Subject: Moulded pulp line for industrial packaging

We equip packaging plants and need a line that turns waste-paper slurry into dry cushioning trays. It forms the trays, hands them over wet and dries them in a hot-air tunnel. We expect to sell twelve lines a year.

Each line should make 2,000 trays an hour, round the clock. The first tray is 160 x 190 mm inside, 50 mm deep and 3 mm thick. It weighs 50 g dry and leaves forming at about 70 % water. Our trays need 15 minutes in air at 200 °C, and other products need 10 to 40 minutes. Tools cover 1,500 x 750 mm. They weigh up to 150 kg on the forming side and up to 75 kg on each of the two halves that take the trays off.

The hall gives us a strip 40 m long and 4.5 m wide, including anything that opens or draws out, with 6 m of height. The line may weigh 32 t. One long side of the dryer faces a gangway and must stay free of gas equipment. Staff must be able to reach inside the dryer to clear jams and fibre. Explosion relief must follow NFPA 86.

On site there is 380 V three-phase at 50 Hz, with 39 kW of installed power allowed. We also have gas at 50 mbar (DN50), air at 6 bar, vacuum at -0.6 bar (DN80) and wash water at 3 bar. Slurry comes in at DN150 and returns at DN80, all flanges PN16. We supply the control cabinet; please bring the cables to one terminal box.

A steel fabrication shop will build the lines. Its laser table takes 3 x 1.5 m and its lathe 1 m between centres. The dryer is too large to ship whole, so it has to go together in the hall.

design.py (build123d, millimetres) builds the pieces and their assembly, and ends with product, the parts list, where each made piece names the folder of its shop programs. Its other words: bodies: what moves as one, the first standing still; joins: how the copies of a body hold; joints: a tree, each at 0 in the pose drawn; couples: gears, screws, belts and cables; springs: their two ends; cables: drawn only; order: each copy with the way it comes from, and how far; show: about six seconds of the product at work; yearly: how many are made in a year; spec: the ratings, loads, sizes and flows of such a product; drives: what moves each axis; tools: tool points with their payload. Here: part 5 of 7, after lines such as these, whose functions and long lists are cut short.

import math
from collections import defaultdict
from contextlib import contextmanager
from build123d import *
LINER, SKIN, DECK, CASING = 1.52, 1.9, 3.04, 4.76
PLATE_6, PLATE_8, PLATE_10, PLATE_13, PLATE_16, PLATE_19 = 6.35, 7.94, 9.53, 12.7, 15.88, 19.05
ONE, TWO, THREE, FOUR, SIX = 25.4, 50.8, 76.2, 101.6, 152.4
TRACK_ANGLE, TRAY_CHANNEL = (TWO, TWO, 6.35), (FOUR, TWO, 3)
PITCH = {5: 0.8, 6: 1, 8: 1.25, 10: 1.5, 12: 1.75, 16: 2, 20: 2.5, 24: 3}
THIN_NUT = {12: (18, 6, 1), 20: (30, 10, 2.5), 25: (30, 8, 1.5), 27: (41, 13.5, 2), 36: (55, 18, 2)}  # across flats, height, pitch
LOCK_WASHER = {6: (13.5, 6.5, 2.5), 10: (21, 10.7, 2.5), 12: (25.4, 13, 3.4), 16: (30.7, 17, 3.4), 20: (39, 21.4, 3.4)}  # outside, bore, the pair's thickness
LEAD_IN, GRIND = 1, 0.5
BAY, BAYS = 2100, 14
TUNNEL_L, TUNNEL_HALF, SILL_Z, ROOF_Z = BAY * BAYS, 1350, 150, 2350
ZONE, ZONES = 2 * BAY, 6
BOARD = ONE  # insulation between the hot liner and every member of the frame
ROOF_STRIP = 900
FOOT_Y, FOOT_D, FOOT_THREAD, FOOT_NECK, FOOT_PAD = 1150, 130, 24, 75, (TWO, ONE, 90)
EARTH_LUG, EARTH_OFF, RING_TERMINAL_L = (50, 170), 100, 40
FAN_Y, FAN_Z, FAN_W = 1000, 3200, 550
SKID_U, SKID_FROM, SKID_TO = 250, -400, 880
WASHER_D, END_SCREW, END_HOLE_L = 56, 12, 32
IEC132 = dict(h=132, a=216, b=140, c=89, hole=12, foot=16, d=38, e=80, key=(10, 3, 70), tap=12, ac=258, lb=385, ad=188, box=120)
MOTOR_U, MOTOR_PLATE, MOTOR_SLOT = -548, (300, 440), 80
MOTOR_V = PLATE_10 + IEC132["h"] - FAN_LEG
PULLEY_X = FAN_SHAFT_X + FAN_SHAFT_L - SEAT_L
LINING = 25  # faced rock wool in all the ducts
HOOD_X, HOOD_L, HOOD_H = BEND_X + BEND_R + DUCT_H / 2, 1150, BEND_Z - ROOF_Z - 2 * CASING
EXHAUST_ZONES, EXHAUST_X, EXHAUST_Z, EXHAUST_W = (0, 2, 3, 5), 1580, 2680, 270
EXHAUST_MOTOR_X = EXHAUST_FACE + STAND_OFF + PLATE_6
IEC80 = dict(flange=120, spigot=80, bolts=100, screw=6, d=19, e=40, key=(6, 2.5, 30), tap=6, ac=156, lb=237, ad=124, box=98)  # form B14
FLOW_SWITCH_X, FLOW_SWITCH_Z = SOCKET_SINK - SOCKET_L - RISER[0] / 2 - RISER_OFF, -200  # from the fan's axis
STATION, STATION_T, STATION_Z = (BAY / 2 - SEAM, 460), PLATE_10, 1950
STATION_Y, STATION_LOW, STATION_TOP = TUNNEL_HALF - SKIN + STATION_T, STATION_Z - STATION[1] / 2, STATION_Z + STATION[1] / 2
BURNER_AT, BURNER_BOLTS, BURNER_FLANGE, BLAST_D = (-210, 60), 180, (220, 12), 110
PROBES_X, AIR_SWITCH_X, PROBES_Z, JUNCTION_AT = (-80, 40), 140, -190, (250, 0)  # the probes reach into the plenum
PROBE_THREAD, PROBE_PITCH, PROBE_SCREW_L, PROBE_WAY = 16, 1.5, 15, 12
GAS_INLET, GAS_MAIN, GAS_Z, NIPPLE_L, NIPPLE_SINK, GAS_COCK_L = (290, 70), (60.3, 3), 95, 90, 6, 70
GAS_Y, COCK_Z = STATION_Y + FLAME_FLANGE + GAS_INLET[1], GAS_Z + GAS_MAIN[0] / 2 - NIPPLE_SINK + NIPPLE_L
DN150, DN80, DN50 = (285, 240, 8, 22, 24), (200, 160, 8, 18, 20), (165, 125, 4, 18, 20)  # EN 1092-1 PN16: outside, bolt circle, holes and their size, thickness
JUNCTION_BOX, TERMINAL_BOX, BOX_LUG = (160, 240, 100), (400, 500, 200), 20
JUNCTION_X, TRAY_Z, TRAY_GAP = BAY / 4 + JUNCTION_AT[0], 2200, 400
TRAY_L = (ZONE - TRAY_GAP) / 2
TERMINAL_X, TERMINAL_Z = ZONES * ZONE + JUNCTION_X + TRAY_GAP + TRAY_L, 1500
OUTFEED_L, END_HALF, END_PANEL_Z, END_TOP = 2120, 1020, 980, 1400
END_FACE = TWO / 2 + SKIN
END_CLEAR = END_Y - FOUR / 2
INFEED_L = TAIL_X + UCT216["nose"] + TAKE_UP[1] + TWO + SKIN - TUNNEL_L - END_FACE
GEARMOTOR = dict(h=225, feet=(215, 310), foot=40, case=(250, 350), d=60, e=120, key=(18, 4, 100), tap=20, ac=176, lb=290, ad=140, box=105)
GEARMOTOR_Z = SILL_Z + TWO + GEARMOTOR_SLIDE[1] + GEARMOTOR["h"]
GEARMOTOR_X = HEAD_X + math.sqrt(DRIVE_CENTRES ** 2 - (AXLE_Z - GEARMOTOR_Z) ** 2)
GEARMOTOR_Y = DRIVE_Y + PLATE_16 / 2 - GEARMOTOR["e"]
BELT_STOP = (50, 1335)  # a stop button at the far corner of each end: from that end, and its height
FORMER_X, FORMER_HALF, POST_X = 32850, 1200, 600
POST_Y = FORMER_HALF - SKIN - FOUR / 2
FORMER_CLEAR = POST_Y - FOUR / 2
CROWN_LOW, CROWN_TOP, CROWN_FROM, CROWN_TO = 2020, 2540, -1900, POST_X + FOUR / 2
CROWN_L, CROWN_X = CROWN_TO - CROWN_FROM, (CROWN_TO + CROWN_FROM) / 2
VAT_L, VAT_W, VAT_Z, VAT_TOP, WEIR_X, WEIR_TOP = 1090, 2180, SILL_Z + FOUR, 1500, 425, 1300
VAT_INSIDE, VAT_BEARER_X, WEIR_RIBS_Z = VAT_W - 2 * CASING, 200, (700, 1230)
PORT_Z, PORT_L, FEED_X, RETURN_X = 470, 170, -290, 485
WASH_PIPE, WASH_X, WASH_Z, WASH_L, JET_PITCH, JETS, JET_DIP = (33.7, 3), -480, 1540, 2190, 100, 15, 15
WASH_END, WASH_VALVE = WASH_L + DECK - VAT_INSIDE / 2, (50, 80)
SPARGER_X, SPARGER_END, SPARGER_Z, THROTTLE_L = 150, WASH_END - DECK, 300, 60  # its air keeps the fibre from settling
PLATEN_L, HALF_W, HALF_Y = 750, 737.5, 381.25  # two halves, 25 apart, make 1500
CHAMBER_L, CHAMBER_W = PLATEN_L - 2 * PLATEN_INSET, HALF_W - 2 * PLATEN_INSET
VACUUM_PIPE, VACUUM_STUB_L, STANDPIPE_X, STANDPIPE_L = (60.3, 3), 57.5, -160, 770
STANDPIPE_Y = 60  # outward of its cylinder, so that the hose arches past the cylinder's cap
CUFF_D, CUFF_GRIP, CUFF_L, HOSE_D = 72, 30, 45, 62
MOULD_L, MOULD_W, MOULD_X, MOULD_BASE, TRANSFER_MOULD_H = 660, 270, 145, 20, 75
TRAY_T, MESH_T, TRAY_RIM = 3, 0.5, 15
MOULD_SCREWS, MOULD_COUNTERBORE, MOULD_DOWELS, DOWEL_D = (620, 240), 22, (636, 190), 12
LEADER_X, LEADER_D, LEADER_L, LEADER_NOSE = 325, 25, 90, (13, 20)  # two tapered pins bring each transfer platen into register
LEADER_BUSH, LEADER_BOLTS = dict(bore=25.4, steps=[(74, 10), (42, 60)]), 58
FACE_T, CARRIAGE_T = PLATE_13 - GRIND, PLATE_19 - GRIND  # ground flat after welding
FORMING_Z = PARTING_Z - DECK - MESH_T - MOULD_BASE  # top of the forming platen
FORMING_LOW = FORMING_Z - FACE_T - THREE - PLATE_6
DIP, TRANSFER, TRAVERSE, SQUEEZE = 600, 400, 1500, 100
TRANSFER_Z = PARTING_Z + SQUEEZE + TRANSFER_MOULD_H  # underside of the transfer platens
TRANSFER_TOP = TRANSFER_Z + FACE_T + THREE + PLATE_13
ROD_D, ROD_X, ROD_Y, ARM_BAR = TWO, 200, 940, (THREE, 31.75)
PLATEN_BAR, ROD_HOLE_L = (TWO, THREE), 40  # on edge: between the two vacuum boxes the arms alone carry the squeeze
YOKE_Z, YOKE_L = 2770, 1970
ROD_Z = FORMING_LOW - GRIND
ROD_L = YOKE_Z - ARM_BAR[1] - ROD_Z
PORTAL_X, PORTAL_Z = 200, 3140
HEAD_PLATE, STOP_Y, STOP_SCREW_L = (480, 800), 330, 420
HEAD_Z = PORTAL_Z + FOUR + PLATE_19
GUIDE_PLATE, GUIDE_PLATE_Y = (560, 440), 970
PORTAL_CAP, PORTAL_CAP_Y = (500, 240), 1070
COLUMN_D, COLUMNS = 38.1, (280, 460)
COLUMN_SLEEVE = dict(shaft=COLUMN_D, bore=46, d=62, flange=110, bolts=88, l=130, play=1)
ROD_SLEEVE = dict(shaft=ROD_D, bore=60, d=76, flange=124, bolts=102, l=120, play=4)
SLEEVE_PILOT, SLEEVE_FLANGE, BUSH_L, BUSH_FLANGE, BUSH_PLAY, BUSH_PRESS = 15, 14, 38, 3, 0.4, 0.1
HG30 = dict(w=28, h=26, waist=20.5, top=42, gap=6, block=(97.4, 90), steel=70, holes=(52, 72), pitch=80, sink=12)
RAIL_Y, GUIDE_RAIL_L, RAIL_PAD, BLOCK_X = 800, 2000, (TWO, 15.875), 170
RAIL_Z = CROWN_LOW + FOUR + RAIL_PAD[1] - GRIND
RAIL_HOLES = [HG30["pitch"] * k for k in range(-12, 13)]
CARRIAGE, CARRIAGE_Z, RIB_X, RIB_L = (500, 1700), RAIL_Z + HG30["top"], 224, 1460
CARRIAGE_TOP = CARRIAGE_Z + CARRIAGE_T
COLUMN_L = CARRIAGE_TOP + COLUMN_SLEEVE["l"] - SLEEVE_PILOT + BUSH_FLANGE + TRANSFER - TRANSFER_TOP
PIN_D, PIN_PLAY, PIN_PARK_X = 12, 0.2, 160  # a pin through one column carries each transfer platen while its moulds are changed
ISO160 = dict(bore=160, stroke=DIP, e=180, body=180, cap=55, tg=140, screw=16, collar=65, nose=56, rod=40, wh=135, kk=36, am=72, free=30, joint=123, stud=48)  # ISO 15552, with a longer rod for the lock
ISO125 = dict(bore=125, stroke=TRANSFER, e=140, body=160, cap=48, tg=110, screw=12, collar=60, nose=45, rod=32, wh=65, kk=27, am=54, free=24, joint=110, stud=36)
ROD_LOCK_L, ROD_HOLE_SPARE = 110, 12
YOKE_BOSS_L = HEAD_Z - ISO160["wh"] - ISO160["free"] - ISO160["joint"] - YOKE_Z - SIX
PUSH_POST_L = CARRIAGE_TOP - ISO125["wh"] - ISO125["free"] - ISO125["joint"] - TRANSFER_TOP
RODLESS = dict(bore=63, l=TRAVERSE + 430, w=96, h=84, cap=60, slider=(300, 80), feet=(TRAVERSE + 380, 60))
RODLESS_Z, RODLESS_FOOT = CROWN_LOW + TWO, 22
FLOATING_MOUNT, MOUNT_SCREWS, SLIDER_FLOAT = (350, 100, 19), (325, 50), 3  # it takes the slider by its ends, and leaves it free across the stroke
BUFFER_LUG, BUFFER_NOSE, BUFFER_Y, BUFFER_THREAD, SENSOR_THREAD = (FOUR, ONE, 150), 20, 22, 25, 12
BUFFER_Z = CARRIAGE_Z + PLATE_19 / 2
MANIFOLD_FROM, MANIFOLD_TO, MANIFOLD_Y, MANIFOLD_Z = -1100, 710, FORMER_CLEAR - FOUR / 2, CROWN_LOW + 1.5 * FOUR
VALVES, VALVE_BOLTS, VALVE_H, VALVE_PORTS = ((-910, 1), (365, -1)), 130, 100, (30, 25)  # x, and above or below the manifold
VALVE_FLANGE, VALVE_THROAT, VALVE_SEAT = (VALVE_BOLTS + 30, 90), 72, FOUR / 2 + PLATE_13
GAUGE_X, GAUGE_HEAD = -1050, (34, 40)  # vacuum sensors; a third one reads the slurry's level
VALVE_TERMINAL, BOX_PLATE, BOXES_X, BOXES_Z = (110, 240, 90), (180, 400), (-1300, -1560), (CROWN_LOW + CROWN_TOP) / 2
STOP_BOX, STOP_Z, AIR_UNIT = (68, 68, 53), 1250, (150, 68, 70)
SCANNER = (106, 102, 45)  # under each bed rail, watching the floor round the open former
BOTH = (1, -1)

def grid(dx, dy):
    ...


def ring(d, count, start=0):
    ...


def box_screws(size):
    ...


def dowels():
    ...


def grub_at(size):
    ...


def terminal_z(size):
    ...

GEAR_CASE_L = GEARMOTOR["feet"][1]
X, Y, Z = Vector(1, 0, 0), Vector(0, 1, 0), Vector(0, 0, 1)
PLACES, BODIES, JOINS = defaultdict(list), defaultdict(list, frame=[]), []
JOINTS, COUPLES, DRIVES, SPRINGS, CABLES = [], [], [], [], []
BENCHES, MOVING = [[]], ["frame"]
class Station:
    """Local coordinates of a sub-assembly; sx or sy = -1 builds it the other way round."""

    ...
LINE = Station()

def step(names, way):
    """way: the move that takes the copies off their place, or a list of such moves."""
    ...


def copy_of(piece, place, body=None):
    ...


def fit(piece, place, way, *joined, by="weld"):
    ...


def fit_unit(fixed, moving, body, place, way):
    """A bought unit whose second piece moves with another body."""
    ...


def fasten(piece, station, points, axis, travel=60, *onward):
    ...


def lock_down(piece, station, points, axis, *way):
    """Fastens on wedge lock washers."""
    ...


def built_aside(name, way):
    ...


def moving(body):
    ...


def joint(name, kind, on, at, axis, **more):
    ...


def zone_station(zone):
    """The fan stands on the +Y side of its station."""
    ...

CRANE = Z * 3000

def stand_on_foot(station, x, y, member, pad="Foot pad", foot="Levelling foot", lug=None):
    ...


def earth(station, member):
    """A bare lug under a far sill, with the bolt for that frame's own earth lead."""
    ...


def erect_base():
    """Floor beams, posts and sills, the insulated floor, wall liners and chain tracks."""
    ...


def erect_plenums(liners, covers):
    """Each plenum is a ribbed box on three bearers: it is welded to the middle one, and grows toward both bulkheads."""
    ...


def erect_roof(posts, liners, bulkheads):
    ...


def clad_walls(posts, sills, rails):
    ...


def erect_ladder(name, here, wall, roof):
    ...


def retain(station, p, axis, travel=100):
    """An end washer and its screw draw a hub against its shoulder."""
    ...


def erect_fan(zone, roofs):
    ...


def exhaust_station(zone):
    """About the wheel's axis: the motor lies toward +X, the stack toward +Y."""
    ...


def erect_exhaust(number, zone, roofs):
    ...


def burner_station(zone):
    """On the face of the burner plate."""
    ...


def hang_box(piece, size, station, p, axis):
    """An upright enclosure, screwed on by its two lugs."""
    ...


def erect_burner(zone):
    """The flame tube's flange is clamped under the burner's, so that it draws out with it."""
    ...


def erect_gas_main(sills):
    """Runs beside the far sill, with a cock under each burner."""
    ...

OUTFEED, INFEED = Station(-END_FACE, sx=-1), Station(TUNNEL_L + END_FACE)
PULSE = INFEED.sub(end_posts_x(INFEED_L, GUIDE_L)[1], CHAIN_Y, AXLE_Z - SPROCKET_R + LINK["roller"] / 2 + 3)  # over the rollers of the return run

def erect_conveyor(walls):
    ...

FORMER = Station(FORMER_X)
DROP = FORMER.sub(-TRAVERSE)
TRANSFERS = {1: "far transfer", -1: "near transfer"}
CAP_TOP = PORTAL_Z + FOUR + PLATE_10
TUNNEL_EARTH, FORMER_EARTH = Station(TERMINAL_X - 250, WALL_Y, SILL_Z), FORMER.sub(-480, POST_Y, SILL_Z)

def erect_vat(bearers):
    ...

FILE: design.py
def erect_former_frame():
    here, posts, beds, lower, upper, studs = FORMER, {}, {}, {}, {}, {}
    bed_z, low_z, top_z, ends_x = SILL_Z + FOUR / 2, CROWN_LOW + FOUR / 2, CROWN_TOP - FOUR / 2, (CROWN_FROM + FOUR / 2, POST_X)
    for s in BOTH:
        beds[s] = fit("Bed rail", here.lay((0, s * POST_Y, bed_z), Y, Z), CRANE)
        for t in BOTH:
            posts[t, s] = fit("Former post", here.lay((t * POST_X, s * POST_Y, (SILL_Z + CROWN_LOW) / 2)), CRANE, beds[s])
            stand_on_foot(here, t * POST_X, s * POST_Y, posts[t, s], "Post sole", "Anchored foot")  # the anchors hold the overhanging crown when the vat is empty
        fit("Scanner strip", here.lay((0, s * POST_Y, SILL_Z - PLATE_10 / 2), Y, X), -Z * 100, beds[s])
    for t in BOTH:
        fit("Former cross beam", here.lay((t * POST_X, 0, bed_z), X, Z), CRANE, posts[t, 1], posts[t, -1])
    erect_vat([fit("Former cross beam", here.lay((t * VAT_BEARER_X, 0, bed_z), X, Z), CRANE, *beds.values()) for t in BOTH])
    for s in BOTH:
        middle = fit("Middle post", here.lay((0, s * POST_Y, (VAT_Z + CROWN_LOW) / 2)), CRANE, beds[s])
        lower[s] = fit("Crown beam", here.lay((CROWN_X, s * POST_Y, low_z), Y, Z), CRANE, middle, posts[1, s], posts[-1, s])
        studs[s] = [fit("Crown stud", here.lay((x, s * POST_Y, BOXES_Z)), CRANE, lower[s]) for x in (*ends_x, -POST_X, 0)]
    cross = [fit("Former cross beam", here.lay((x, 0, low_z), X, Z), CRANE, *lower.values()) for x in ends_x]
    spine = fit("Cylinder beam", here.lay((CROWN_X, 0, CROWN_LOW + TWO / 2), Y, Z), CRANE, *cross)
    for end in (here, DROP.sub(sx=-1)):
        nose = CARRIAGE[0] / 2
        fit("Buffer lug", end.aim((nose + BUFFER_NOSE + ONE / 2, 0, RODLESS_Z + BUFFER_LUG[2] / 2), Z, Y), CRANE, spine)
        fasten("Shock absorber", end, [(nose, -BUFFER_Y, BUFFER_Z)], -X, 150)
        fasten("Proximity switch", end, [(nose + 2, BUFFER_Y, BUFFER_Z)], -X, 150)
        for d, y in ((BUFFER_THREAD, -BUFFER_Y), (SENSOR_THREAD, BUFFER_Y)):
            fasten(f"Thin nut M{d}", end, [(nose + BUFFER_NOSE + ONE, y, BUFFER_Z)], X, 80)
    manifolds = {}
    for s in BOTH:
        side = here.sub(sy=s)
        beam = fit("Rail beam", side.lay((CROWN_X, RAIL_Y, low_z), Y, Z), CRANE, *cross)
        fit("Rail pad", side.lay((-TRAVERSE / 2, RAIL_Y, RAIL_Z + GRIND - RAIL_PAD[1] / 2), Y, Z), CRANE, beam)
        fit("Guide plate", side.lay((0, GUIDE_PLATE_Y, CROWN_LOW - PLATE_16 / 2)), [-Z * 50, side.way(-Y) * 500, X * 1500], beam, lower[s])
        manifolds[s] = fit("Far manifold" if s > 0 else "Near manifold", side.aim(((MANIFOLD_FROM + MANIFOLD_TO) / 2, MANIFOLD_Y, MANIFOLD_Z), X, Z), CRANE, *studs[s][2:])
        fit("Port boss", side.aim((GAUGE_X, FORMER_CLEAR - FOUR - PLATE_16 / 2, MANIFOLD_Z), Y), CRANE, manifolds[s])
        for x, up in VALVES:
            fit("Valve pad", side.lay((x, MANIFOLD_Y, MANIFOLD_Z + up * (VALVE_SEAT - PLATE_13 / 2))), Z * up * 400, manifolds[s])
        fit("Tube cap", side.aim((MANIFOLD_FROM - DECK / 2, MANIFOLD_Y, MANIFOLD_Z), X), CRANE, manifolds[s])
        upper[s] = fit("Crown beam", side.lay((CROWN_X, POST_Y, top_z), Y, Z), CRANE, *studs[s])
    for x in BOXES_X:
        fit("Box plate", here.lay((x, FORMER_CLEAR - PLATE_6 / 2, BOXES_Z), X, Z), CRANE, lower[1], upper[1])
    for x, t, fascia, low in zip(ends_x, (-1, 1), ("Front fascia", "Rear fascia"), cross):
        top = fit("Former cross beam", here.lay((x, 0, top_z), X, Z), CRANE, *upper.values())
        fit(fascia, here.lay((x + t * (FOUR + SKIN) / 2, 0, BOXES_Z), Y, Z), X * t * 300, top, low)
    legs = {}
    for s in BOTH:
        fit("Side fascia", here.lay((CROWN_X, s * (FORMER_HALF - SKIN / 2), BOXES_Z), X, Z), Y * s * 300, lower[s], upper[s])
        fit("Flange DN80", here.aim((MANIFOLD_TO + DN80[4] / 2, s * MANIFOLD_Y, MANIFOLD_Z), X), X * 200, manifolds[s])
        for t in BOTH:
            legs[t, s] = fit("Gantry post", here.lay((t * PORTAL_X, s * POST_Y, (CROWN_TOP + PORTAL_Z) / 2)), CRANE, upper[s])
    for s, piece in zip(BOTH, ("Air unit", "Stop button")):
        fit("Stop button strip", here.lay((CROWN_TO + PLATE_10 / 2, s * POST_Y, STOP_Z), Y, Z), X * 200, posts[1, s])
        hang_box(piece, STOP_BOX, here, (CROWN_TO + PLATE_10, s * POST_Y, STOP_Z), X)
    for x, piece, size in zip(BOXES_X, ("Valve terminal", "Junction box"), (VALVE_TERMINAL, JUNCTION_BOX)):
        hang_box(piece, size, here, (x, FORMER_CLEAR - PLATE_6, BOXES_Z), -Y)
    fasten("Pressure sensor", here, [(FEED_X, VAT_W / 2 + PLATE_16, PORT_Z)], Y, 300)
    fasten("Wash valve", here, [(WASH_X, WASH_END + PLATE_16, WASH_Z)], Y, 300)
    fasten("Air throttle", here, [(SPARGER_X, SPARGER_END + PLATE_16, SPARGER_Z)], Y, 300)
    earth(FORMER_EARTH, beds[1])
    for s in BOTH:
        fit("Safety scanner", here.aim((0, s * POST_Y, SILL_Z - PLATE_10), -Z, Y), Y * s * 300)
        fasten("Screw M6x10", here, [(x, s * POST_Y, SILL_Z - PLATE_10 - 4) for _, x in box_screws(SCANNER)], -Z, 20, Y * s * 300)
        fasten("Pressure sensor", here.sub(sy=s), [(GAUGE_X, FORMER_CLEAR - FOUR - PLATE_16, MANIFOLD_Z)], -Y, 30, CRANE)
        for x, up in VALVES:
            seat = Vector(x, s * MANIFOLD_Y, MANIFOLD_Z + up * VALVE_SEAT)
            valve = fit("Vacuum valve", here.aim(seat, Z * up), Z * up * 400)
            fasten("Bolt M8x20", here, [seat + X * u + Z * up * 12 for u, _ in ring(VALVE_BOLTS, 2)], Z * up, 400)
            fit("Hose cuff", here.aim(seat + Z * up * VALVE_H, Z * up), Z * up * 400, valve, by="clamp")
    return legs


def weld_chamber(half, z, floor, outer_side):
    """The walls and the middle rib of one vacuum chamber."""
    rib = fit("Chamber rib", half.lay((0, 0, z), Y, Z), Z * 300, floor)
    walls = [fit("Chamber end", half.lay((t * (CHAMBER_L - PLATE_6) / 2, 0, z), Y, Z), Z * 300, floor) for t in BOTH]
    return walls + [fit(piece, half.lay((0, t * (CHAMBER_W - PLATE_6) / 2, z), X, Z), Z * 300, floor, rib) for t, piece in zip(BOTH, (outer_side, "Chamber side"))]


def mount_moulds(half, face, z, way):
    """Two moulds on dowels, on the half of a platen whose face at height z looks along `way`."""
    for x in (MOULD_X, -MOULD_X):
        seat = Plane(half.point((x, 0, z)), Y, way)
        for u, v in dowels():
            fit("Dowel", seat.location * Pos(u, v, -DOWEL_D), way * 200, face, by="press")
        fit("Mould seal", seat.location, way * 200)
        if way.Z > 0:
            for piece, rise in (("Forming mould", 0), ("Mould mesh", MOULD_BASE), ("Mesh clamp", MOULD_BASE + MESH_T)):
                fit(piece, seat.offset(rise).location, way * 200)
            screw, grip = "Screw M10x35", MOULD_BASE + MESH_T + DECK
        else:
            fit("Transfer mould", seat.location, way * 200)
            screw, grip = "Screw M10x30", MOULD_BASE
        fasten(screw, LINE, [seat.from_local_coords((u, v, grip)) for u, v in grid(*MOULD_SCREWS)], way, 200)


def mount_sleeve(kind, size, station, p):
    p = Vector(p)
    with built_aside(f"{kind.lower()} sleeve {len(PLACES[kind + ' sleeve']) + 1}", [Z * 40, Y * math.copysign(15, -p.Y), Z * 1000]):
        sleeve = fit(f"{kind} sleeve", station.aim(p - Z * SLEEVE_PILOT), Z * 100)
        for rise, way in ((0, -Z), (size["l"], Z)):
            bush = fit(f"{kind} bush", station.aim(p + Z * (rise - SLEEVE_PILOT), -way), way * 100, sleeve, by="snap")
            JOINS.append([bush, sleeve, "press"])
    fasten("Flange bolt M8x25" if size["play"] > 1 else "Screw M8x25", station, [p + Vector(u, v, SLEEVE_FLANGE) for u, v in ring(size["bolts"], 3)], Z, 1000)


def rod_nut(size, station, p, way):
    fit(f"Thin nut M{size['kk']}", station.aim(Vector(p) - Z * (size["wh"] + size["free"])), way)


def mount_cylinder(kind, size, station, p, body, thick, lock=0):
    """Stands rod down on a plate, and is screwed from below, through its rod lock if it has one."""
    unit = fit_unit(f"{kind} cylinder", f"{kind} piston", body, station.aim(p, -Z), Z * 1000)
    fasten(f"Screw M{size['screw']}x{lock + 40}", station, [Vector(p) + Vector(u, v, -thick - lock) for u, v in grid(size["tg"], size["tg"])], -Z, lock + 50)
    joint(body, "slide", MOVING[-1], station.point(p), -Z, range=[0, size["stroke"]])
    push = 0.6 * math.pi / 4 * size["bore"] ** 2  # at 6 bar
    DRIVES.append({"joint": body, "by": unit, "rated": round(push * (1 - (size["rod"] / size["bore"]) ** 2), -2), "peak": round(push, -1), "speed": 200, "brake": True})


def erect_forming_platen():
    here, z, faces, stubs = FORMER, FORMING_LOW + PLATE_6 + THREE / 2, {}, {}
    with moving("dip"), built_aside("forming platen", [Z * 200, X * 1500]):
        arms = [fit("Platen arm", here.lay((s * ROD_X, 0, FORMING_LOW - PLATEN_BAR[1] / 2), X, Z), Z * 300) for s in BOTH]
        for s in BOTH:
            half = here.sub(0, s * HALF_Y, sy=s)
            with built_aside(f"vacuum box {len(faces) + 1}", Z * 300):  # welded shut from outside, all round, before it goes on the arms
                floor = fit("Forming floor", half.aim((0, 0, FORMING_LOW + PLATE_6 / 2), Z, Y), Z * 300, *arms)
                walls = weld_chamber(half, z, floor, "Chamber port side")
                stubs[s] = fit("Vacuum stub", half.aim((0, (CHAMBER_W + VACUUM_STUB_L) / 2, z), Y), Y * s * 300, walls[-2])
                faces[s] = fit("Forming face", LINE.aim(half.point((0, 0, FORMING_Z + GRIND - PLATE_13 / 2)), Z, Y), Z * 300, *walls)
        for s in BOTH:
            half = here.sub(0, s * HALF_Y)
            fit("Hose cuff", half.aim((0, s * (CHAMBER_W / 2 + VACUUM_STUB_L), z), Y * s), Y * s * 100, stubs[s], by="clamp")
            mount_moulds(half, faces[s], FORMING_Z, Z)
            for t in BOTH:
                with built_aside(f"leader pin {len(PLACES['Leader pin']) + 1}", Z * 200):
                    fit("Leader pin", half.aim((t * LEADER_X, 0, FORMING_Z)), Z * 100)
                    fit("Stud M12x30", half.aim((t * LEADER_X, 0, FORMING_Z - FACE_T + 30)), -Z * 100)
    for x, y in grid(2 * ROD_X, 2 * ROD_Y):
        mount_sleeve("Rod", ROD_SLEEVE, here, (x, y, CROWN_LOW))
        with moving("dip"), built_aside(f"guide rod {len(PLACES['Guide rod']) + 1}", CRANE):
            fit("Guide rod", here.aim((x, y, ROD_Z + ROD_L / 2)), Z * 100)
            fit("Stud M20x60", here.aim((x, y, ROD_Z + 30)), -Z * 100)


def erect_carriage():
    middle = FORMER.sub(-TRAVERSE / 2)
    traverse = fit_unit("Traverse cylinder", "Traverse piston", "carriage", middle.aim((0, 0, RODLESS_Z)), CRANE)
    BENCHES[-1][-1]["put"] = [*traverse, copy_of("Floating mount", DROP.aim((0, 0, CARRIAGE_Z)), "carriage")]
    feet = grid(*RODLESS["feet"])
    for screw, pair in (("Screw M10x35", feet[:2]), ("Screw M10x90", feet[2:])):
        fasten(screw, middle, [(x, y, RODLESS_Z + RODLESS_FOOT) for x, y in pair], Z, 1000)
    fasten("Flange nut M10", middle, [(x, y, CROWN_LOW) for x, y in feet[2:]], -Z)
    for s in BOTH:
        blocks = [copy_of("Guide block", DROP.aim((t * BLOCK_X, s * RAIL_Y, RAIL_Z)), "carriage") for t in BOTH]
        BENCHES[-1].append(step([copy_of("Profile rail", middle.aim((0, s * RAIL_Y, RAIL_Z))), *blocks], CRANE))
        for covered in (False, True):
            holes = [x for x in RAIL_HOLES if (abs(abs(x + TRAVERSE / 2) - BLOCK_X) < HG30["pitch"] * 0.8) == covered]
            fasten("Screw M8x25", middle, [(x, s * RAIL_Y, RAIL_Z + HG30["h"] - HG30["sink"]) for x in holes], Z, 1000)
        BENCHES[-1][-1]["aside"] = {block: [TRAVERSE / 2, 0, 0] for block in blocks}
    with moving("carriage"):
        with built_aside("carriage", CRANE):
            deck = fit("Carriage plate", DROP.lay((0, 0, CARRIAGE_TOP - PLATE_19 / 2)), Z * 100)
            for s in BOTH:
                fit("Carriage rib", DROP.lay((s * RIB_X, 0, CARRIAGE_TOP + FOUR / 2), X, Z), Z * 300, deck)
            for s in BOTH:
                for x, y in grid(*COLUMNS):
                    mount_sleeve("Column", COLUMN_SLEEVE, DROP, (x, s * HALF_Y + y, CARRIAGE_TOP))
                mount_cylinder("Transfer", ISO125, DROP, (0, s * HALF_Y, CARRIAGE_TOP), TRANSFERS[s], CARRIAGE_T)
                with moving(TRANSFERS[s]):
                    rod_nut(ISO125, DROP, (0, s * HALF_Y, CARRIAGE_TOP), -Z * 100)
                fit("Lock pin", DROP.aim((PIN_PARK_X, s * HALF_Y, CARRIAGE_TOP)), Z * 1000, deck, by="rests")  # parked
            fit("Valve terminal", DROP.aim((0, 0, CARRIAGE_TOP)), Z * 1000)
            fasten("Screw M6x10", DROP, [(x, y, CARRIAGE_TOP + 4) for x, y in box_screws(VALVE_TERMINAL)], Z, 1000)
        fasten("Screw M10x30", DROP, [(x + u, y + v, CARRIAGE_TOP) for x, y in grid(2 * BLOCK_X, 2 * RAIL_Y) for u, v in grid(*HG30["holes"])], Z, 1000)
        fasten("Screw M8x30", DROP, [(x, y, CARRIAGE_TOP) for x, y in grid(*MOUNT_SCREWS)], Z, 1000)
    joint("carriage", "slide", "frame", DROP.point((0, 0, CARRIAGE_Z)), X, range=[0, TRAVERSE])
    DRIVES.append({"joint": "carriage", "by": traverse, "rated": 1550, "peak": 1870, "speed": 400})
    for s, body in TRANSFERS.items():
        half = DROP.sub(0, s * HALF_Y, sy=s)
        with moving(body):
            with built_aside(f"{body} platen", [-Z * 150, Y * s * 2000]):
                face = fit("Transfer face", LINE.aim(half.point((0, 0, TRANSFER_Z - GRIND + PLATE_13 / 2)), -Z, Y), Z * 100)
                walls = weld_chamber(half, TRANSFER_Z + FACE_T + THREE / 2, face, "Chamber side")
                lid = fit("Transfer lid", half.lay((0, 0, TRANSFER_TOP - PLATE_13 / 2)), Z * 300, *walls)
                fit("Push post", half.aim((0, 0, TRANSFER_TOP)), Z * 300, lid)
                fit("Transfer coupler", half.aim((0, 0, TRANSFER_TOP + PUSH_POST_L + ISO125["joint"]), -Z), Z * 300)
                mount_moulds(half, face, TRANSFER_Z, -Z)
                for t in BOTH:  # screwed tight with the moulds closed on a shim as thick as the tray
                    seat = Plane(half.point((t * LEADER_X, 0, TRANSFER_Z)), Y, -Z)
                    fit("Leader bush", seat.location, -Z * 200)
                    fasten("Flange bolt M6x20", LINE, [seat.from_local_coords((u, v, LEADER_BUSH["steps"][0][1])) for u, v in ring(LEADER_BOLTS, 3)], -Z, 200)
            standpipe = fit("Standpipe", half.aim((STANDPIPE_X, STANDPIPE_Y, TRANSFER_TOP + STANDPIPE_L / 2)), CRANE, lid)
            fit("Hose cuff", half.aim((STANDPIPE_X, STANDPIPE_Y, TRANSFER_TOP + STANDPIPE_L), Z, Y), CRANE, standpipe, by="clamp")
            for x, y in grid(*COLUMNS):
                with built_aside(f"guide column {len(PLACES['Guide column']) + 1}", CRANE):
                    fit("Guide column", half.aim((x, y, TRANSFER_TOP)), Z * 100)
                    fit("Stud M12x30", half.aim((x, y, TRANSFER_TOP - PLATE_13 + 30)), -Z * 100)
                retain(half, (x, y, TRANSFER_TOP + COLUMN_L), Z)  # the washer is the column's lower stop


def erect_gantry(legs):
    here = FORMER
    with moving("dip"):
        with built_aside("yoke", CRANE):
            beam = fit("Yoke beam", here.lay((0, 0, YOKE_Z + SIX / 2), X, Z), Z * 100)
            for s in BOTH:
                fit("Yoke bar", here.lay((0, s * ROD_Y, YOKE_Z - ARM_BAR[1] / 2), Y, Z), -Z * 100, beam)
                fit("Yoke cap", here.aim((0, s * (YOKE_L + DECK) / 2, YOKE_Z + SIX / 2), Y), Y * s * 100, beam)
            fit("Yoke boss", here.aim((0, 0, YOKE_Z + SIX)), Z * 100, beam)
            fit("Dip coupler", here.aim((0, 0, YOKE_Z + SIX + YOKE_BOSS_L + ISO160["joint"]), -Z), Z * 100)
            rod_nut(ISO160, here, (0, 0, HEAD_Z), Z * 100)
        lock_down("Bolt M20x60", here, [(x, y, YOKE_Z) for x, y in grid(2 * ROD_X, 2 * ROD_Y)], Z, 500)
    beams = []
    for t in BOTH:
        beams.append(fit("Gantry beam", here.lay((t * PORTAL_X, 0, PORTAL_Z + FOUR / 2), X, Z), Z * 500, legs[t, 1], legs[t, -1]))
        for s in BOTH:
            fit("Tube cap", here.aim((t * PORTAL_X, s * (POST_Y + (FOUR + DECK) / 2), PORTAL_Z + FOUR / 2), Y), Y * s * 100, beams[-1])
    for s in BOTH:
        fit("Gantry cap", here.lay((0, s * PORTAL_CAP_Y, CAP_TOP - PLATE_10 / 2)), Z * 500, *beams)
    fit("Head plate", here.lay((0, 0, HEAD_Z - PLATE_19 / 2)), Z * 500, *beams)
    fit("Rod lock", here.aim((0, 0, HEAD_Z - PLATE_19), -Z), Y * 1500)
    mount_cylinder("Dip", ISO160, here, (0, 0, HEAD_Z), "dip", PLATE_19, ROD_LOCK_L)
    fasten("Nut M24", here, [(0, s * STOP_Y, HEAD_Z - PLATE_19) for s in BOTH], -Z, 150, X * 900)
    fasten(f"Stud M24x{STOP_SCREW_L}", here, [(0, s * STOP_Y, YOKE_Z + SIX + STOP_SCREW_L) for s in BOTH], Z, 500)  # they set the platen's top position
    fasten("Nut M24", here, [(0, s * STOP_Y, HEAD_Z) for s in BOTH], Z, 300)
    fit("Valve terminal", here.aim((0, PORTAL_CAP_Y, CAP_TOP), Z, Y), Z * 300)
    fasten("Screw M6x10", here, [(x, PORTAL_CAP_Y, CAP_TOP + 4) for _, x in box_screws(VALVE_TERMINAL)], Z, 300)
    fasten("Signal lamp", here, [(0, -PORTAL_CAP_Y, CAP_TOP)], Z)
    fasten("Thin nut M20", here, [(0, -PORTAL_CAP_Y, CAP_TOP - PLATE_10)], -Z)


# ---------------------------------------------------------------- cables and hoses

FEEDER, MOTOR_LEAD, CONTROL_LEAD, SENSOR_LEAD = (22, "black rubber"), (13, "black rubber"), (8, "grey plastic"), (5, "grey plastic")

AIR_HOSE, AIR_TUBE, VACUUM_HOSE = (16, "#3d6fb8 plastic"), (12, "#3d6fb8 plastic"), (HOSE_D, "light grey plastic")
GAS_HOSE, EARTH_LEAD = (28, "#d9b520 plastic"), (10, "#7aa52e plastic")
TERMINAL = Station(TERMINAL_X, TUNNEL_HALF, TERMINAL_Z)
TRAY_LANE, HOSE_LOOP = 23, 450
HOSE_ARCH_Z = TRANSFER_TOP + STANDPIPE_L + 45  # a transfer hose is 1600 long and held only in its two cuffs; both its legs stand up to this height


def cable(kind, station, *runs):
    """Each run is a list of corners, clipped to the frame or to the body that it names first; between two runs the cable hangs free."""
    through = []  # the clips, the glands of the boxes and the sleeves on the carriage's free arches are left out
    for run in runs:
        body, *corners = run if isinstance(run[0], str) else ("frame", *run)
        points = [station.point(corner) for corner in corners]
        ways = [(b - a).normalized() for a, b in zip(points, points[1:])]
        stops = [(points[0], ways[0])]
        for corner, arriving, leaving in zip(points[1:], ways, ways[1:]):
            tangent = 3.5 * kind[0] * math.tan(math.radians(arriving.get_angle(leaving) / 2))
            stops += [(corner - arriving * tangent, arriving), (corner + leaving * tangent, leaving)]
        through += [[body, list(p), list(way)] for p, way in stops + [(points[-1], ways[-1])]]
    CABLES.append({"d": kind[0], "finish": kind[1], "through": through})


def legs(start, *moves):
    """Corners of a run: each move names the coordinates that change."""
    corners = [tuple(start)]
    for move in moves:
        corners.append(tuple(move.get(axis, was) for axis, was in zip("xyz", corners[-1])))
    return corners


def to(**coordinates):
    return coordinates


def wall_sheet_at(walls, x):
    return walls[int(x // BAY), 1, 1 if x % BAY > BAY / 2 else -1]


def erect_cable_trays(walls):
    for k in range(2 * ZONES + 1):
        x = k // 2 * ZONE + JUNCTION_X + TRAY_GAP / 2 + (k % 2 + 0.5) * TRAY_L
        fit("Cable tray", LINE.lay((x, TUNNEL_HALF + FOUR / 2, TRAY_Z), Y, Z), Y * 300, wall_sheet_at(walls, x))
    fit("Terminal box strip", TERMINAL.lay((0, PLATE_10 / 2, 0), X, Z), Y * 300, wall_sheet_at(walls, TERMINAL_X))
    hang_box("Terminal box", TERMINAL_BOX, TERMINAL, (0, PLATE_10, 0), Y)


def along_tray(lane, x, *moves):
    """From the top of the terminal box, in one of the tray's eight lanes."""
    row, layer = divmod(lane, 2)
    gland = TERMINAL.point(((2 + 3 * layer) * TRAY_LANE, FOUR / 2 + (1.5 - row) * TRAY_LANE, TERMINAL_BOX[1] / 2))
    return legs(gland, to(z=TRAY_Z + TRAY_CHANNEL[2] + (layer + 0.5) * TRAY_LANE), to(x=x), *moves)


def along_floor(lane, x, *moves):
    return legs(TERMINAL.point((0, (lane + 2) * TRAY_LANE, -TERMINAL_BOX[1] / 2)), to(z=TRAY_LANE / 2), to(x=x), *moves)


def wire_zone(zone):
    here, panel, side = zone_station(zone), burner_station(zone), zone_station(zone).sy
    roof, box_side, box_top, flat = Station(here.origin.X), JUNCTION_AT[0] - JUNCTION_BOX[0] / 2, STATION_Z + JUNCTION_BOX[1] / 2, ROOF_Z + 9
    cable(FEEDER, LINE, along_tray(ZONES - 1 - zone, here.origin.X + JUNCTION_X + 50, to(z=box_top)))
    for x, head, gland in zip((*PROBES_X, AIR_SWITCH_X), (30, 30, 42), (10, -40, -90)):
        cable(SENSOR_LEAD, panel, legs((x, 65, PROBES_Z + head), to(z=gland), to(x=box_side)))
    cable(GAS_HOSE, panel, legs((BURNER_AT[0], GAS_Y - STATION_Y, COCK_Z + GAS_COCK_L - STATION_Z), to(z=BURNER_AT[1] - GAS_INLET[0])))
    cable(CONTROL_LEAD, panel, legs((BURNER_AT[0] + 70, 150, 55), to(x=box_side - 100), to(x=box_side - 20, y=75), to(x=box_side)))
    over_eave = to(z=box_top + 30), to(y=TUNNEL_HALF + 115, z=TRAY_Z - 20), to(z=flat)
    motor = here.point((PULLEY_X + terminal_z(IEC132), FAN_Y + MOTOR_U - IEC132["box"] / 2, FAN_Z + MOTOR_V + IEC132["ad"] - 28)) - roof.origin
    aisle = SKID_TO + 60 if side > 0 else HOOD_X - HOOD_L / 2 - 80
    cable(MOTOR_LEAD, roof, legs((JUNCTION_X + 25 * (-side - 1), TUNNEL_HALF + 85, box_top), *over_eave, to(y=TUNNEL_HALF - 45), to(x=aisle), to(y=side * 150), to(x=motor.X), to(z=motor.Z), to(y=motor.Y)))
    if zone in EXHAUST_ZONES:
        fan = exhaust_station(zone)
        motor = fan.point((EXHAUST_MOTOR_X - terminal_z(IEC80), 0, IEC80["ad"] - 20)) - roof.origin
        switch = fan.point((FLOW_SWITCH_X - 65, -42, FLOW_SWITCH_Z)) - roof.origin
        for kind, lane, end, y in ((CONTROL_LEAD, 0, motor, IEC80["box"] / 2), (SENSOR_LEAD, 10, switch, switch.Y)):
            across = to(x=lane + (aisle + 30 if side > 0 else motor.X - 80)), to(y=ROOF_STRIP / 2 + 30 + lane)  # clear of vent and hood
            cable(kind, roof, legs((JUNCTION_X - 25 - lane, TUNNEL_HALF + 85, box_top), *over_eave, to(y=TUNNEL_HALF - 20 + lane), *across, to(x=end.X), to(y=200), to(z=end.Z), to(y=y)))


def wire_earths():
    tunnel, former = (station.point((RING_TERMINAL_L, EARTH_OFF, 6.5)) for station in (TUNNEL_EARTH, FORMER_EARTH))
    cable(EARTH_LEAD, LINE, legs((tunnel.X + 60, tunnel.Y, TERMINAL_Z - TERMINAL_BOX[1] / 2), to(z=tunnel.Z), to(x=tunnel.X)))
    cable(EARTH_LEAD, LINE, along_floor(2, former.X + 60, to(y=former.Y), to(z=former.Z), to(x=former.X)))


def wire_conveyor():
    motor = Vector(GEARMOTOR_X + GEARMOTOR["box"] / 2, GEARMOTOR_Y - GEAR_CASE_L + 20 + terminal_z(GEARMOTOR), GEARMOTOR_Z + GEARMOTOR["ad"] - 25)
    cable(MOTOR_LEAD, LINE, along_tray(7, JUNCTION_X, to(z=9), to(x=motor.X + 330), to(y=motor.Y), to(z=motor.Z), to(x=motor.X)))
    outfeed, infeed = (end.point((length - BELT_STOP[0] - STOP_BOX[0] / 2, END_HALF + PLATE_10 + 30, BELT_STOP[1])) for end, length in ((OUTFEED, OUTFEED_L), (INFEED, INFEED_L)))
    cable(CONTROL_LEAD, LINE, along_tray(6, JUNCTION_X, to(z=24), to(x=-4 * END_FACE), to(y=outfeed.Y), to(z=outfeed.Z), to(x=outfeed.X)))
    cable(CONTROL_LEAD, LINE, along_floor(5, TUNNEL_L + 4 * END_FACE, to(y=infeed.Y), to(z=infeed.Z), to(x=infeed.X)))
    plug = PULSE.point((0, 0, 70))
    cable(SENSOR_LEAD, LINE, along_floor(0, plug.X - 40, to(y=END_CLEAR - 15), to(z=plug.Z + 40), to(x=plug.X, y=plug.Y + 50), to(y=plug.Y), to(z=plug.Z)))


VALVES_X, BOX_X = BOXES_X
BOX_Y, BOX_LOW, BOX_TOP = FORMER_CLEAR - 55, BOXES_Z - JUNCTION_BOX[1] / 2, BOXES_Z + JUNCTION_BOX[1] / 2
FRONT_LANE, OVER_CROWN = CROWN_FROM + FOUR + 12, CROWN_TOP + 12


def festoon(kind, supply, lane):
    """From the crown's far beam in a free arch to the carriage, and along its rib to the valve terminal."""
    x, z = -TRAVERSE - RIB_X + lane, CARRIAGE_TOP + FOUR + 12
    inboard = to(z=z), to(y=3 * lane), to(x=-TRAVERSE - 130), to(x=-TRAVERSE - VALVE_TERMINAL[0] / 2, z=CARRIAGE_TOP + 65)
    cable(kind, FORMER, legs(*supply, to(x=x + TRAVERSE / 2 + 60), to(z=CROWN_TOP + 90)), ["carriage", *legs((x, RIB_L / 2, z + 70), *inboard)])


def up_gantry(kind, supply, side):
    cable(kind, FORMER, legs(*supply, to(x=side * (PORTAL_X + FOUR / 2 + 14)), to(z=CAP_TOP + 60), to(x=side * VALVE_TERMINAL[1] / 2)))


def wire_former():
    here, box_side = FORMER, BOX_X - JUNCTION_BOX[0] / 2
    post, button = FORMER_X - CROWN_TO - 16, FORMER_X + CROWN_TO + PLATE_10 + 30
    cable(FEEDER, LINE, along_floor(1, post - 30, to(y=POST_Y), to(z=CROWN_LOW - 20), to(x=post - 300), to(x=post - 600, y=BOX_Y), to(x=FORMER_X + BOX_X), to(z=BOX_LOW)))
    cable(CONTROL_LEAD, LINE, along_floor(4, button, to(y=-POST_Y), to(z=STOP_Z - STOP_BOX[1] / 2)))
    cable(SENSOR_LEAD, LINE, along_floor(4.5, button + 60, to(z=STOP_Z), to(y=POST_Y + AIR_UNIT[0] / 2)))
    for s, lane in zip(BOTH, (3, 3.5)):
        cable(CONTROL_LEAD, LINE, along_floor(lane, FORMER_X + 40 * lane, to(y=s * (POST_Y - 30)), to(z=SILL_Z - PLATE_10 - SCANNER[2] / 2), to(x=FORMER_X + SCANNER[1] / 2)))
    wash = to(z=CROWN_LOW - 45), to(x=FOUR / 2 + 12 - POST_X), to(y=WASH_END + PLATE_16 + WASH_VALVE[1] / 2), to(z=WASH_Z + 110), to(x=WASH_X, z=WASH_Z + 50), to(z=WASH_Z + WASH_VALVE[0] / 2)
    cable(SENSOR_LEAD, here, legs((VALVES_X - 40, BOX_Y + 30, BOX_LOW), *wash))
    cable(CONTROL_LEAD, here, legs((BOX_X + JUNCTION_BOX[0] / 2, BOX_Y, BOXES_Z), to(x=VALVES_X - VALVE_TERMINAL[0] / 2)))
    festoon(CONTROL_LEAD, ((BOX_X + 40, BOX_Y, BOX_TOP), to(z=OVER_CROWN), to(y=POST_Y - 20)), -12)
    up_gantry(CONTROL_LEAD, ((BOX_X - 40, BOX_Y, BOX_TOP), to(z=OVER_CROWN), to(y=POST_Y), to(x=-POST_X), to(x=-POST_X + 200, y=PORTAL_CAP_Y + 30)), -1)
    cable(SENSOR_LEAD, here, legs((-80, PORTAL_CAP_Y - VALVE_TERMINAL[0] / 2, HEAD_Z + 5), to(y=PORTAL_CAP_Y - 100), to(x=-PORTAL_X), to(y=-PORTAL_CAP_Y), to(x=-45)))

    plug, over_beam = CARRIAGE[0] / 2 + 72, CROWN_FROM + FOUR / 2
    cable(SENSOR_LEAD, here, legs((box_side, BOX_Y + 20, BUFFER_Z), to(x=over_beam - 15), to(y=BUFFER_Y), to(x=-TRAVERSE - plug)))
    cable(SENSOR_LEAD, here, legs((BOX_X - 50, BOX_Y, BOX_LOW), to(z=CROWN_LOW - 6), to(x=FRONT_LANE), to(y=62), to(x=plug + 50), to(z=BUFFER_Z), to(y=BUFFER_Y), to(x=plug)))
    for (x, up), lane in zip(VALVES, (0, -20)):
        z = MANIFOLD_Z + up * (VALVE_SEAT + 30)
        cable(SENSOR_LEAD, here, legs((VALVES_X + VALVE_TERMINAL[0] / 2, MANIFOLD_Y, BOXES_Z + 50 * (up - 1)), to(x=VALVES_X + 85), to(x=MANIFOLD_FROM - 40, z=z), to(x=x - 44)))
        cable(SENSOR_LEAD, here, legs((box_side, BOX_Y + lane, BOXES_Z + 30 + lane), to(x=over_beam), to(y=-MANIFOLD_Y), to(x=BOX_X), to(x=MANIFOLD_FROM - 40, z=z), to(x=x - 44)))
    head_x, head_y = GAUGE_X - GAUGE_HEAD[0] / 2, FORMER_CLEAR - FOUR - PLATE_16 - 55
    cable(SENSOR_LEAD, here, legs((VALVES_X + VALVE_TERMINAL[0] / 2, BOX_Y - 25, MANIFOLD_Z), to(x=VALVES_X + 100), to(y=head_y), to(x=head_x)))
    cable(SENSOR_LEAD, here, legs((box_side, BOX_Y - 30, MANIFOLD_Z), to(x=over_beam + 15), to(y=-head_y), to(x=head_x)))
    cable(SENSOR_LEAD, LINE, along_floor(2.5, FORMER_X + FEED_X, to(z=PORT_Z), to(y=VAT_W / 2 + PLATE_16 + 2 * GAUGE_HEAD[1])))

    for rise in (0, 1):  # the reed switch at each end of a cylinder
        z = HEAD_Z + ISO160["body"] / 2 + rise * DIP
        cable(SENSOR_LEAD, here, legs((10 * rise - 5, PORTAL_CAP_Y - VALVE_TERMINAL[0] / 2, HEAD_Z + 12), to(y=STOP_Y + 200), to(x=10 * rise - 50, y=STOP_Y), to(x=10 * rise - 5, y=125), to(z=z), to(y=ISO160["bore"] / 2 + 4)))
        for s in BOTH:
            z = CARRIAGE_TOP + ISO125["body"] / 2 + rise * TRANSFER
            cable(SENSOR_LEAD, DROP.sub(sy=s), ["carriage", *legs((10 * rise - 5, VALVE_TERMINAL[1] / 2, CARRIAGE_TOP + 25), to(y=HALF_Y - 100), to(z=z), to(y=HALF_Y - ISO125["bore"] / 2 - 4))])


def pipe_former():
    here = FORMER
    outlets = [((CROWN_TO + PLATE_10 + STOP_BOX[2] + 45, POST_Y + 10 + 20 * lane, STOP_Z + AIR_UNIT[1] / 2), to(z=OVER_CROWN + 12)) for lane in range(3)]
    inboard = [to(x=POST_X - 100, y=FORMER_CLEAR - 12 - 20 * lane) for lane in range(2)]  # round the gantry's posts
    up_gantry(AIR_HOSE, (*outlets[0], inboard[0]), 1)
    festoon(AIR_HOSE, (*outlets[1], inboard[1], to(x=100 - POST_X), to(x=-100 - POST_X, y=POST_Y - 20)), 12)  # this and the next pass behind the vacuum hose
    cable(AIR_HOSE, here, legs(*outlets[2], to(x=VALVES_X), to(y=MANIFOLD_Y), to(z=BOX_TOP)))
    tap = (CROWN_TO + PLATE_10 + STOP_BOX[2] + 15, POST_Y + AIR_UNIT[0] / 2, STOP_Z - 20)
    cable(AIR_TUBE, here, legs(tap, to(y=FORMER_HALF + 80), to(x=SPARGER_X), to(z=SPARGER_Z), to(y=SPARGER_END + PLATE_16 + THROTTLE_L)))
    port_y, port_z, reach = RODLESS["w"] / 2, RODLESS_Z + RODLESS["h"] / 2, (RODLESS["l"] - RODLESS["cap"]) / 2
    for s in BOTH:
        start = (VALVES_X + 25 * s, BOX_Y - 25, BOX_LOW), to(z=CROWN_LOW - 52 - 8 * s), to(x=FRONT_LANE - 10), to(y=port_y + 52)
        cable(AIR_TUBE, here, legs(*start, to(x=s * reach - TRAVERSE / 2), to(z=port_z), to(y=port_y)))
    for size, station, body, valves, axis, foot in ((ISO160, here.sub(sy=-1), "frame", VALVE_TERMINAL[0] / 2 - PORTAL_CAP_Y, 0, HEAD_Z),
                                                    *[(ISO125, DROP.sub(sy=s), "carriage", VALVE_TERMINAL[1] / 2, HALF_Y, CARRIAGE_TOP) for s in BOTH]):
        port, low, x = axis - size["e"] / 2, foot + size["cap"] / 2, size["e"] / 6
        cable(AIR_TUBE, station, [body, *legs((x, valves, low), to(y=port))])
        cable(AIR_TUBE, station, [body, *legs((x + 16, valves, low), to(y=port - 50), to(z=low + size["body"] + size["stroke"] - size["cap"]), to(y=port))])
    lock_z = HEAD_Z - PLATE_19 - 0.7 * ROD_LOCK_L
    cable(AIR_TUBE, here, legs((-40, PORTAL_CAP_Y - VALVE_TERMINAL[0] / 2, HEAD_Z + 45), to(y=PORTAL_CAP_Y - PORTAL_CAP[1]), to(z=lock_z), to(y=ISO160["e"] / 2)))
    for x, up in VALVES:  # blow-off air
        z = MANIFOLD_Z + up * (VALVE_SEAT + 52)
        far = [(VALVES_X + VALVE_TERMINAL[0] / 2, MANIFOLD_Y, z)] if up > 0 else [(VALVES_X + 40, MANIFOLD_Y, BOX_LOW), to(z=z)]
        near = (VALVES_X, FORMER_CLEAR - PLATE_6 - VALVE_TERMINAL[2], BOXES_Z + 10 + 50 * up), to(y=ROD_Y), to(x=CROWN_FROM + 8), to(y=-MANIFOLD_Y), to(x=BOX_X), to(x=MANIFOLD_FROM - 40, z=z)
        for run in (far, near):
            cable(AIR_TUBE, here, legs(*run, to(x=x - 44)))
    (transfer_x, _), (forming_x, _) = VALVES
    mouth, stub_z, standpipe = VALVE_SEAT + VALVE_H, FORMING_LOW + PLATE_6 + THREE / 2, TRANSFER_TOP + STANDPIPE_L
    loop = to(z=stub_z - HOSE_LOOP), to(x=-HOSE_LOOP), to(z=stub_z), to(x=0)  # hangs in the end of the vat, as slack for the dip
    for s, body in TRANSFERS.items():
        side = here.sub(sy=s)
        cable(VACUUM_HOSE, side, legs((transfer_x, MANIFOLD_Y, MANIFOLD_Z + mouth), to(z=HOSE_ARCH_Z)), [body, *legs((STANDPIPE_X - TRAVERSE, HALF_Y + STANDPIPE_Y, HOSE_ARCH_Z), to(z=standpipe))])
        cable(VACUUM_HOSE, side, legs((forming_x, MANIFOLD_Y, MANIFOLD_Z - mouth), to(z=MANIFOLD_Z - mouth - 20)),
              ["dip", *legs((forming_x, MANIFOLD_Y - 15, stub_z - HOSE_LOOP / 3), *loop, to(y=HALF_Y + CHAMBER_W / 2 + VACUUM_STUB_L))])


POSTS, SILLS, LINERS, COVERS = erect_base()  # the tunnel is shipped as cut members, sheets and doors, and is welded up and painted on site
BULKHEADS = erect_plenums(LINERS, COVERS)
ROOFS, RAILS = erect_roof(POSTS, LINERS, BULKHEADS)
WALLS, END_WALLS = clad_walls(POSTS, SILLS, RAILS)
erect_ladder("outfeed ladder", LINE, WALLS[0, -1, -1], ROOFS[0, -1])
erect_ladder("infeed ladder", Station(TUNNEL_L, sx=-1, sy=-1), WALLS[BAYS - 1, 1, 1], ROOFS[BAYS - 1, 1])
for index in range(ZONES):
    erect_fan(index, ROOFS)
    erect_burner(index)
for count, index in enumerate(EXHAUST_ZONES, 1):
    erect_exhaust(count, index, ROOFS)
erect_gas_main(SILLS)
earth(TUNNEL_EARTH, SILLS[BAYS - 1, 1])
erect_conveyor(END_WALLS)
GANTRY_LEGS = erect_former_frame()
erect_forming_platen()
erect_carriage()
erect_gantry(GANTRY_LEGS)
erect_cable_trays(WALLS)
for index in range(ZONES):
    wire_zone(index)
wire_earths()
wire_conveyor()
wire_former()
pipe_former()


# ---------------------------------------------------------------- bill of materials

STEEL, SHAFT_STEEL, AXLE_STEEL, WEAR_STEEL, SPRING_STEEL = "mild steel S235", "steel C45", "structural steel S355", "wear steel 450 HB", "spring steel"
SHEET = "galvanised steel DX51D"
STAINLESS, ALUMINIUM, IRON, ACETAL = "stainless steel 304", "aluminium 6061-T6", "cast iron", "acetal (POM)"
GREY, WHITE, PALE_BLUE, VIOLET, DARK, SILVER = "#a39d98 paint", "#eef2fb paint", "#d5e0f6 paint", "#7d68b8 paint", "#35322f paint", "#b9bcc0 paint"
YELLOW, NATURAL = "#d9b520 paint", "white plastic"
BRIGHT, ALLOY, PLATED, BLACKENED = "stainless steel", "anodised aluminium", "zinc steel", "blackened steel"
DOOR_HINGE = "weld-on steel hinge 120 with a stop at 90 degrees, 170 kg a pair"
DOOR_LATCH = "weld-on explosion-relief roller latch with strike and pull, lets go at 300 N"
FAN_BEARING = "self-aligning ball bearing unit P210, sealed, for a 50 shaft"
AXLE_BEARING = "self-aligning ball bearing unit P216, sealed, for an 80 shaft"
TAKE_UP_BEARING = "self-aligning take-up ball bearing unit T216, sealed, for an 80 shaft"
FAN_MOTOR = "three-phase motor IEC 132S, aluminium frame, on feet, 5.5 kW, 1450 rpm, 380 V 11.8 A"
EXHAUST_MOTOR = "three-phase motor IEC 80, aluminium frame, with B14 flange, 0.75 kW, 1400 rpm, 380 V 2 A"
GEAR_UNIT = "helical gear motor 1.5 kW 380 V, 200:1, 7.1 rpm, with torque limiter 750 N m"
CONVEYOR = "roller chain 101.6 pitch, 670 pitches, two strands with perforated slats 1600 wide"
DIP_CYLINDER = "ISO 15552 air cylinder 160 x 600, cushioned, with long rod, pilot check valve with hand vent in the lifting port, and two reed switches, 12060 N at 6 bar"
TRANSFER_CYLINDER = "ISO 15552 air cylinder 125 x 400, cushioned, with pilot check valves and two reed switches, 7360 N at 6 bar"
RODLESS_CYLINDER = "rodless air cylinder 63 x 1500, cushioned, with floating mount, 1870 N at 6 bar"
PROFILE_RAIL = "profile rail and carriage 30, flanged, 2000 long, 38.7 kN"


def made(folder, material, finish):
    return {"folder": folder, "material": material, "finish": finish}


def bought(name, material, finish, kg, *threads):
    return {"bought": name, "material": material, "finish": finish, "grams": round(kg * 1000), "threads": list(threads)}


def wool(use, kg):
    return bought(f"rock wool slab 100 kg/m3, cut for the {use}", "rock wool", "#c9b46a fibre", kg)


def lining(use, kg):
    return bought(f"faced rock wool board {LINING}, 100 kg/m3, cut for the {use}", "rock wool", "#c9b46a fibre", kg)


def board(use, kg):
    return bought(f"calcium silicate board {BOARD}, 800 kg/m3, cut for the {use}", "calcium silicate", "white ceramic", kg)


def thread(d, start, end, male=False, pitch=None):
    return {"male": male, "d": d, "pitch": pitch or PITCH[d], "from": list(start), "to": list(end)}


def tapped(d, points, z, depth):
    return [thread(d, (x, y, z), (x, y, z + depth)) for x, y in points]


def thin_nut(d, kg):
    _, height, pitch = THIN_NUT[d]
    return bought(f"thin hexagon lock nut M{d} x {pitch}", "steel", PLATED, kg, thread(d, (0, 0, 0), (0, 0, height), pitch=pitch))


def flange_bolt(d, length, kg):
    return bought(f"hex flange bolt M{d} x {length}, A2, DIN 6921", STAINLESS, BRIGHT, kg, thread(d, (0, 0, 0), (0, 0, -length), male=True))


def lock_washer(d, kg):
    outside, bore, thick = LOCK_WASHER[d]
    return bought(f"wedge lock washer pair {bore} x {outside} x {thick}", "hardened steel", PLATED, kg)


def centre_thread(size):
    return thread(size["tap"], (0, 0, size["e"]), (0, 0, size["e"] - 2.5 * size["tap"]))


def grub_thread(size):
    return thread(size["grub"], (grub_at(size), 0, size["h"] + size["ring"] / 2), (grub_at(size), 0, size["h"] + size["bore"] / 2))


def cap_threads(size):
    return tapped(size["screw"], grid(size["tg"], size["tg"]), 0, -2 * size["screw"])


def rod_thread(size):
    return thread(size["kk"], (0, 0, size["wh"]), (0, 0, size["wh"] + size["am"]), True, 2)


def joint_threads(size):
    return thread(size["kk"], (0, 0, 0), (0, 0, size["am"]), False, 2), thread(size["kk"], (0, 0, size["joint"]), (0, 0, size["joint"] + size["stud"]), True, 2)


FOOT_SCREW = thread(FOOT_THREAD, (0, 0, FOOT_NECK), (0, 0, SILL_Z + 30), male=True)
PROBE_SCREW = thread(PROBE_THREAD, (0, 0, 0), (0, 0, -PROBE_SCREW_L), True, PROBE_PITCH)
PLANNED_THREADS = {
    "Leader pin": tapped(END_SCREW, [(0, 0)], 0, 20),
    "Guide column": [*tapped(END_SCREW, [(0, 0)], 0, 28), *tapped(END_SCREW, [(0, 0)], COLUMN_L, -28)],
    "Transfer lid": tapped(END_SCREW, grid(*COLUMNS), PLATE_13 / 2, -PLATE_13),
}

PIECES = {
    "Portal post": made("portal_post", STEEL, GREY),
    "Door post": made("door_post", STEEL, GREY),
    "Roof beam": made("roof_beam", STEEL, GREY),
    "Purlin": made("purlin", STEEL, GREY),
    "Floor beam": made("floor_beam", STEEL, GREY),
    "Corner rail": made("corner_rail", STEEL, GREY),
    "Track bearer": made("track_bearer", STEEL, SILVER),
    "Plenum bearer": made("plenum_bearer", STEEL, SILVER),
    "Mouth lintel": made("mouth_lintel", STEEL, SILVER),
    "Joint cover": made("joint_cover", STEEL, SILVER),
    "Foot pad": made("foot_pad", STEEL, GREY),
    "Earth lug": made("earth_lug", STEEL, GREY),
    "Eye ring": made("eye_ring", STEEL, GREY),
    "Seal pad": made("seal_pad", STEEL, GREY),
    "Gas main": made("gas_main", STEEL, YELLOW),
    "Gas nipple": made("gas_nipple", STEEL, YELLOW),
    "Gas main cap": made("gas_main_cap", STEEL, YELLOW),
    "Flange DN50": bought("plate flange DN50 PN16, EN 1092-1 type 01", STEEL, YELLOW, 2.7),
    "Gas bracket": made("gas_bracket", STEEL, GREY),
    "Chain track": made("chain_track", STEEL, SILVER),
    "Track shoe": made("track_shoe", STEEL, SILVER),
    "Bearer cleat": made("bearer_cleat", STEEL, SILVER),
    "Cable tray": made("cable_tray", STEEL, GREY),
    "Floor pan": made("floor_pan", SHEET, PLATED),
    "Floor liner": made("floor_liner", SHEET, PLATED),
    "Joint strip": made("joint_strip", SHEET, PLATED),
    "Wall liner": made("wall_liner", SHEET, PLATED),
    "Burner liner": made("burner_liner", SHEET, PLATED),
    "Doorway liner": made("doorway_liner", SHEET, PLATED),
    "Hatchway liner": made("hatchway_liner", SHEET, PLATED),
    "Door liner": made("door_liner", SHEET, PLATED),
    "Side ceiling": made("side_ceiling", SHEET, PLATED),
    "Suction ceiling": made("suction_ceiling", SHEET, PLATED),
    "Supply ceiling": made("supply_ceiling", SHEET, PLATED),
    "Side vent ceiling": made("side_vent_ceiling", SHEET, PLATED),
    "Middle ceiling": made("middle_ceiling", SHEET, PLATED),
    "Middle vent ceiling": made("middle_vent_ceiling", SHEET, PLATED),
    "Exhaust ceiling": made("exhaust_ceiling", SHEET, PLATED),
    "Plenum floor": made("plenum_floor", SHEET, PLATED),
    "Probe plenum floor": made("probe_plenum_floor", SHEET, PLATED),
    "Plenum rib": made("plenum_rib", SHEET, PLATED),
    "Plenum end": made("plenum_end", SHEET, PLATED),
    "Plenum lid": made("plenum_lid", SHEET, PLATED),
    "Drop duct half": made("drop_duct_half", SHEET, PLATED),
    "Zone bulkhead": made("zone_bulkhead", SHEET, PLATED),
    "End liner": made("end_liner", SHEET, PLATED),
    "Roof throat": made("roof_throat", SHEET, PLATED),
    "Wall sheet": made("wall_sheet", STEEL, GREY),
    "Far wall sheet": made("far_wall_sheet", STEEL, GREY),
    "Burner wall sheet": made("burner_wall_sheet", STEEL, GREY),
    "Burner head sheet": made("burner_head_sheet", STEEL, GREY),
    "Doorway sheet": made("doorway_sheet", STEEL, GREY),
    "Hatchway sheet": made("hatchway_sheet", STEEL, GREY),
    "Door skin": made("door_skin", STEEL, GREY),
    "Door reveal": made("door_reveal", STAINLESS, BRIGHT),
    "Door rim": made("door_rim", STAINLESS, BRIGHT),
    "Upper end wall": made("upper_end_wall", STEEL, GREY),
    "Lower end wall": made("lower_end_wall", STEEL, GREY),
    "Bend cheek": made("bend_cheek", STEEL, GREY),
    "Bend heel": made("bend_heel", STEEL, GREY),
    "Bend throat": made("bend_throat", STEEL, GREY),
    "Belt guard face": made("belt_guard_face", STEEL, GREY),
    "Belt guard rim": made("belt_guard_rim", STEEL, GREY),
    "Shaft guard": made("shaft_guard", STEEL, GREY),
    "Roof sheet": made("roof_sheet", STEEL, WHITE),
    "Suction roof sheet": made("suction_roof_sheet", STEEL, WHITE),
    "Supply roof sheet": made("supply_roof_sheet", STEEL, WHITE),
    "Exhaust roof sheet": made("exhaust_roof_sheet", STEEL, WHITE),
    "Vent roof sheet": made("vent_roof_sheet", STEEL, WHITE),
    "Exhaust wrap": made("exhaust_wrap", STEEL, WHITE),
    "Exhaust tongue": made("exhaust_tongue", STEEL, WHITE),
    "End roof sheet": made("roof_sheet", STEEL, GREY),
    "Left stile": made("left_stile", STEEL, GREY),
    "Right stile": made("right_stile", STEEL, GREY),
    "Ladder rung": made("ladder_rung", STEEL, GREY),
    "Ladder bracket": made("ladder_bracket", STEEL, GREY),
    "Inlet ring": made("inlet_ring", STEEL, GREY),
    "Ladder shoe": made("ladder_shoe", STEEL, GREY),
    "Ladder wall pad": made("ladder_wall_pad", STEEL, GREY),
    "Pedestal cheek": made("pedestal_cheek", STEEL, GREY),
    "Belt guard back": made("belt_guard_back", STEEL, GREY),
    "Burner plate": made("burner_plate", STEEL, GREY),
    "Flame tube": made("flame_tube", STAINLESS, BRIGHT),
    "Flame tube flange": made("flame_tube_flange", STAINLESS, BRIGHT),
    "Heat shield": made("heat_shield", STAINLESS, BRIGHT),
    "Shield saddle": made("shield_saddle", STAINLESS, BRIGHT),
    "Scroll front": made("scroll_front", STEEL, GREY),
    "Scroll back": made("scroll_back", STEEL, GREY),
    "Scroll wrap": made("scroll_wrap", STEEL, GREY),
    "Scroll hatch": made("scroll_hatch", STEEL, DARK),
    "Scroll tongue": made("scroll_tongue", STEEL, GREY),
    "Inlet nozzle": made("inlet_nozzle", STEEL, GREY),
    "Fan skid": made("fan_skid", STEEL, DARK),
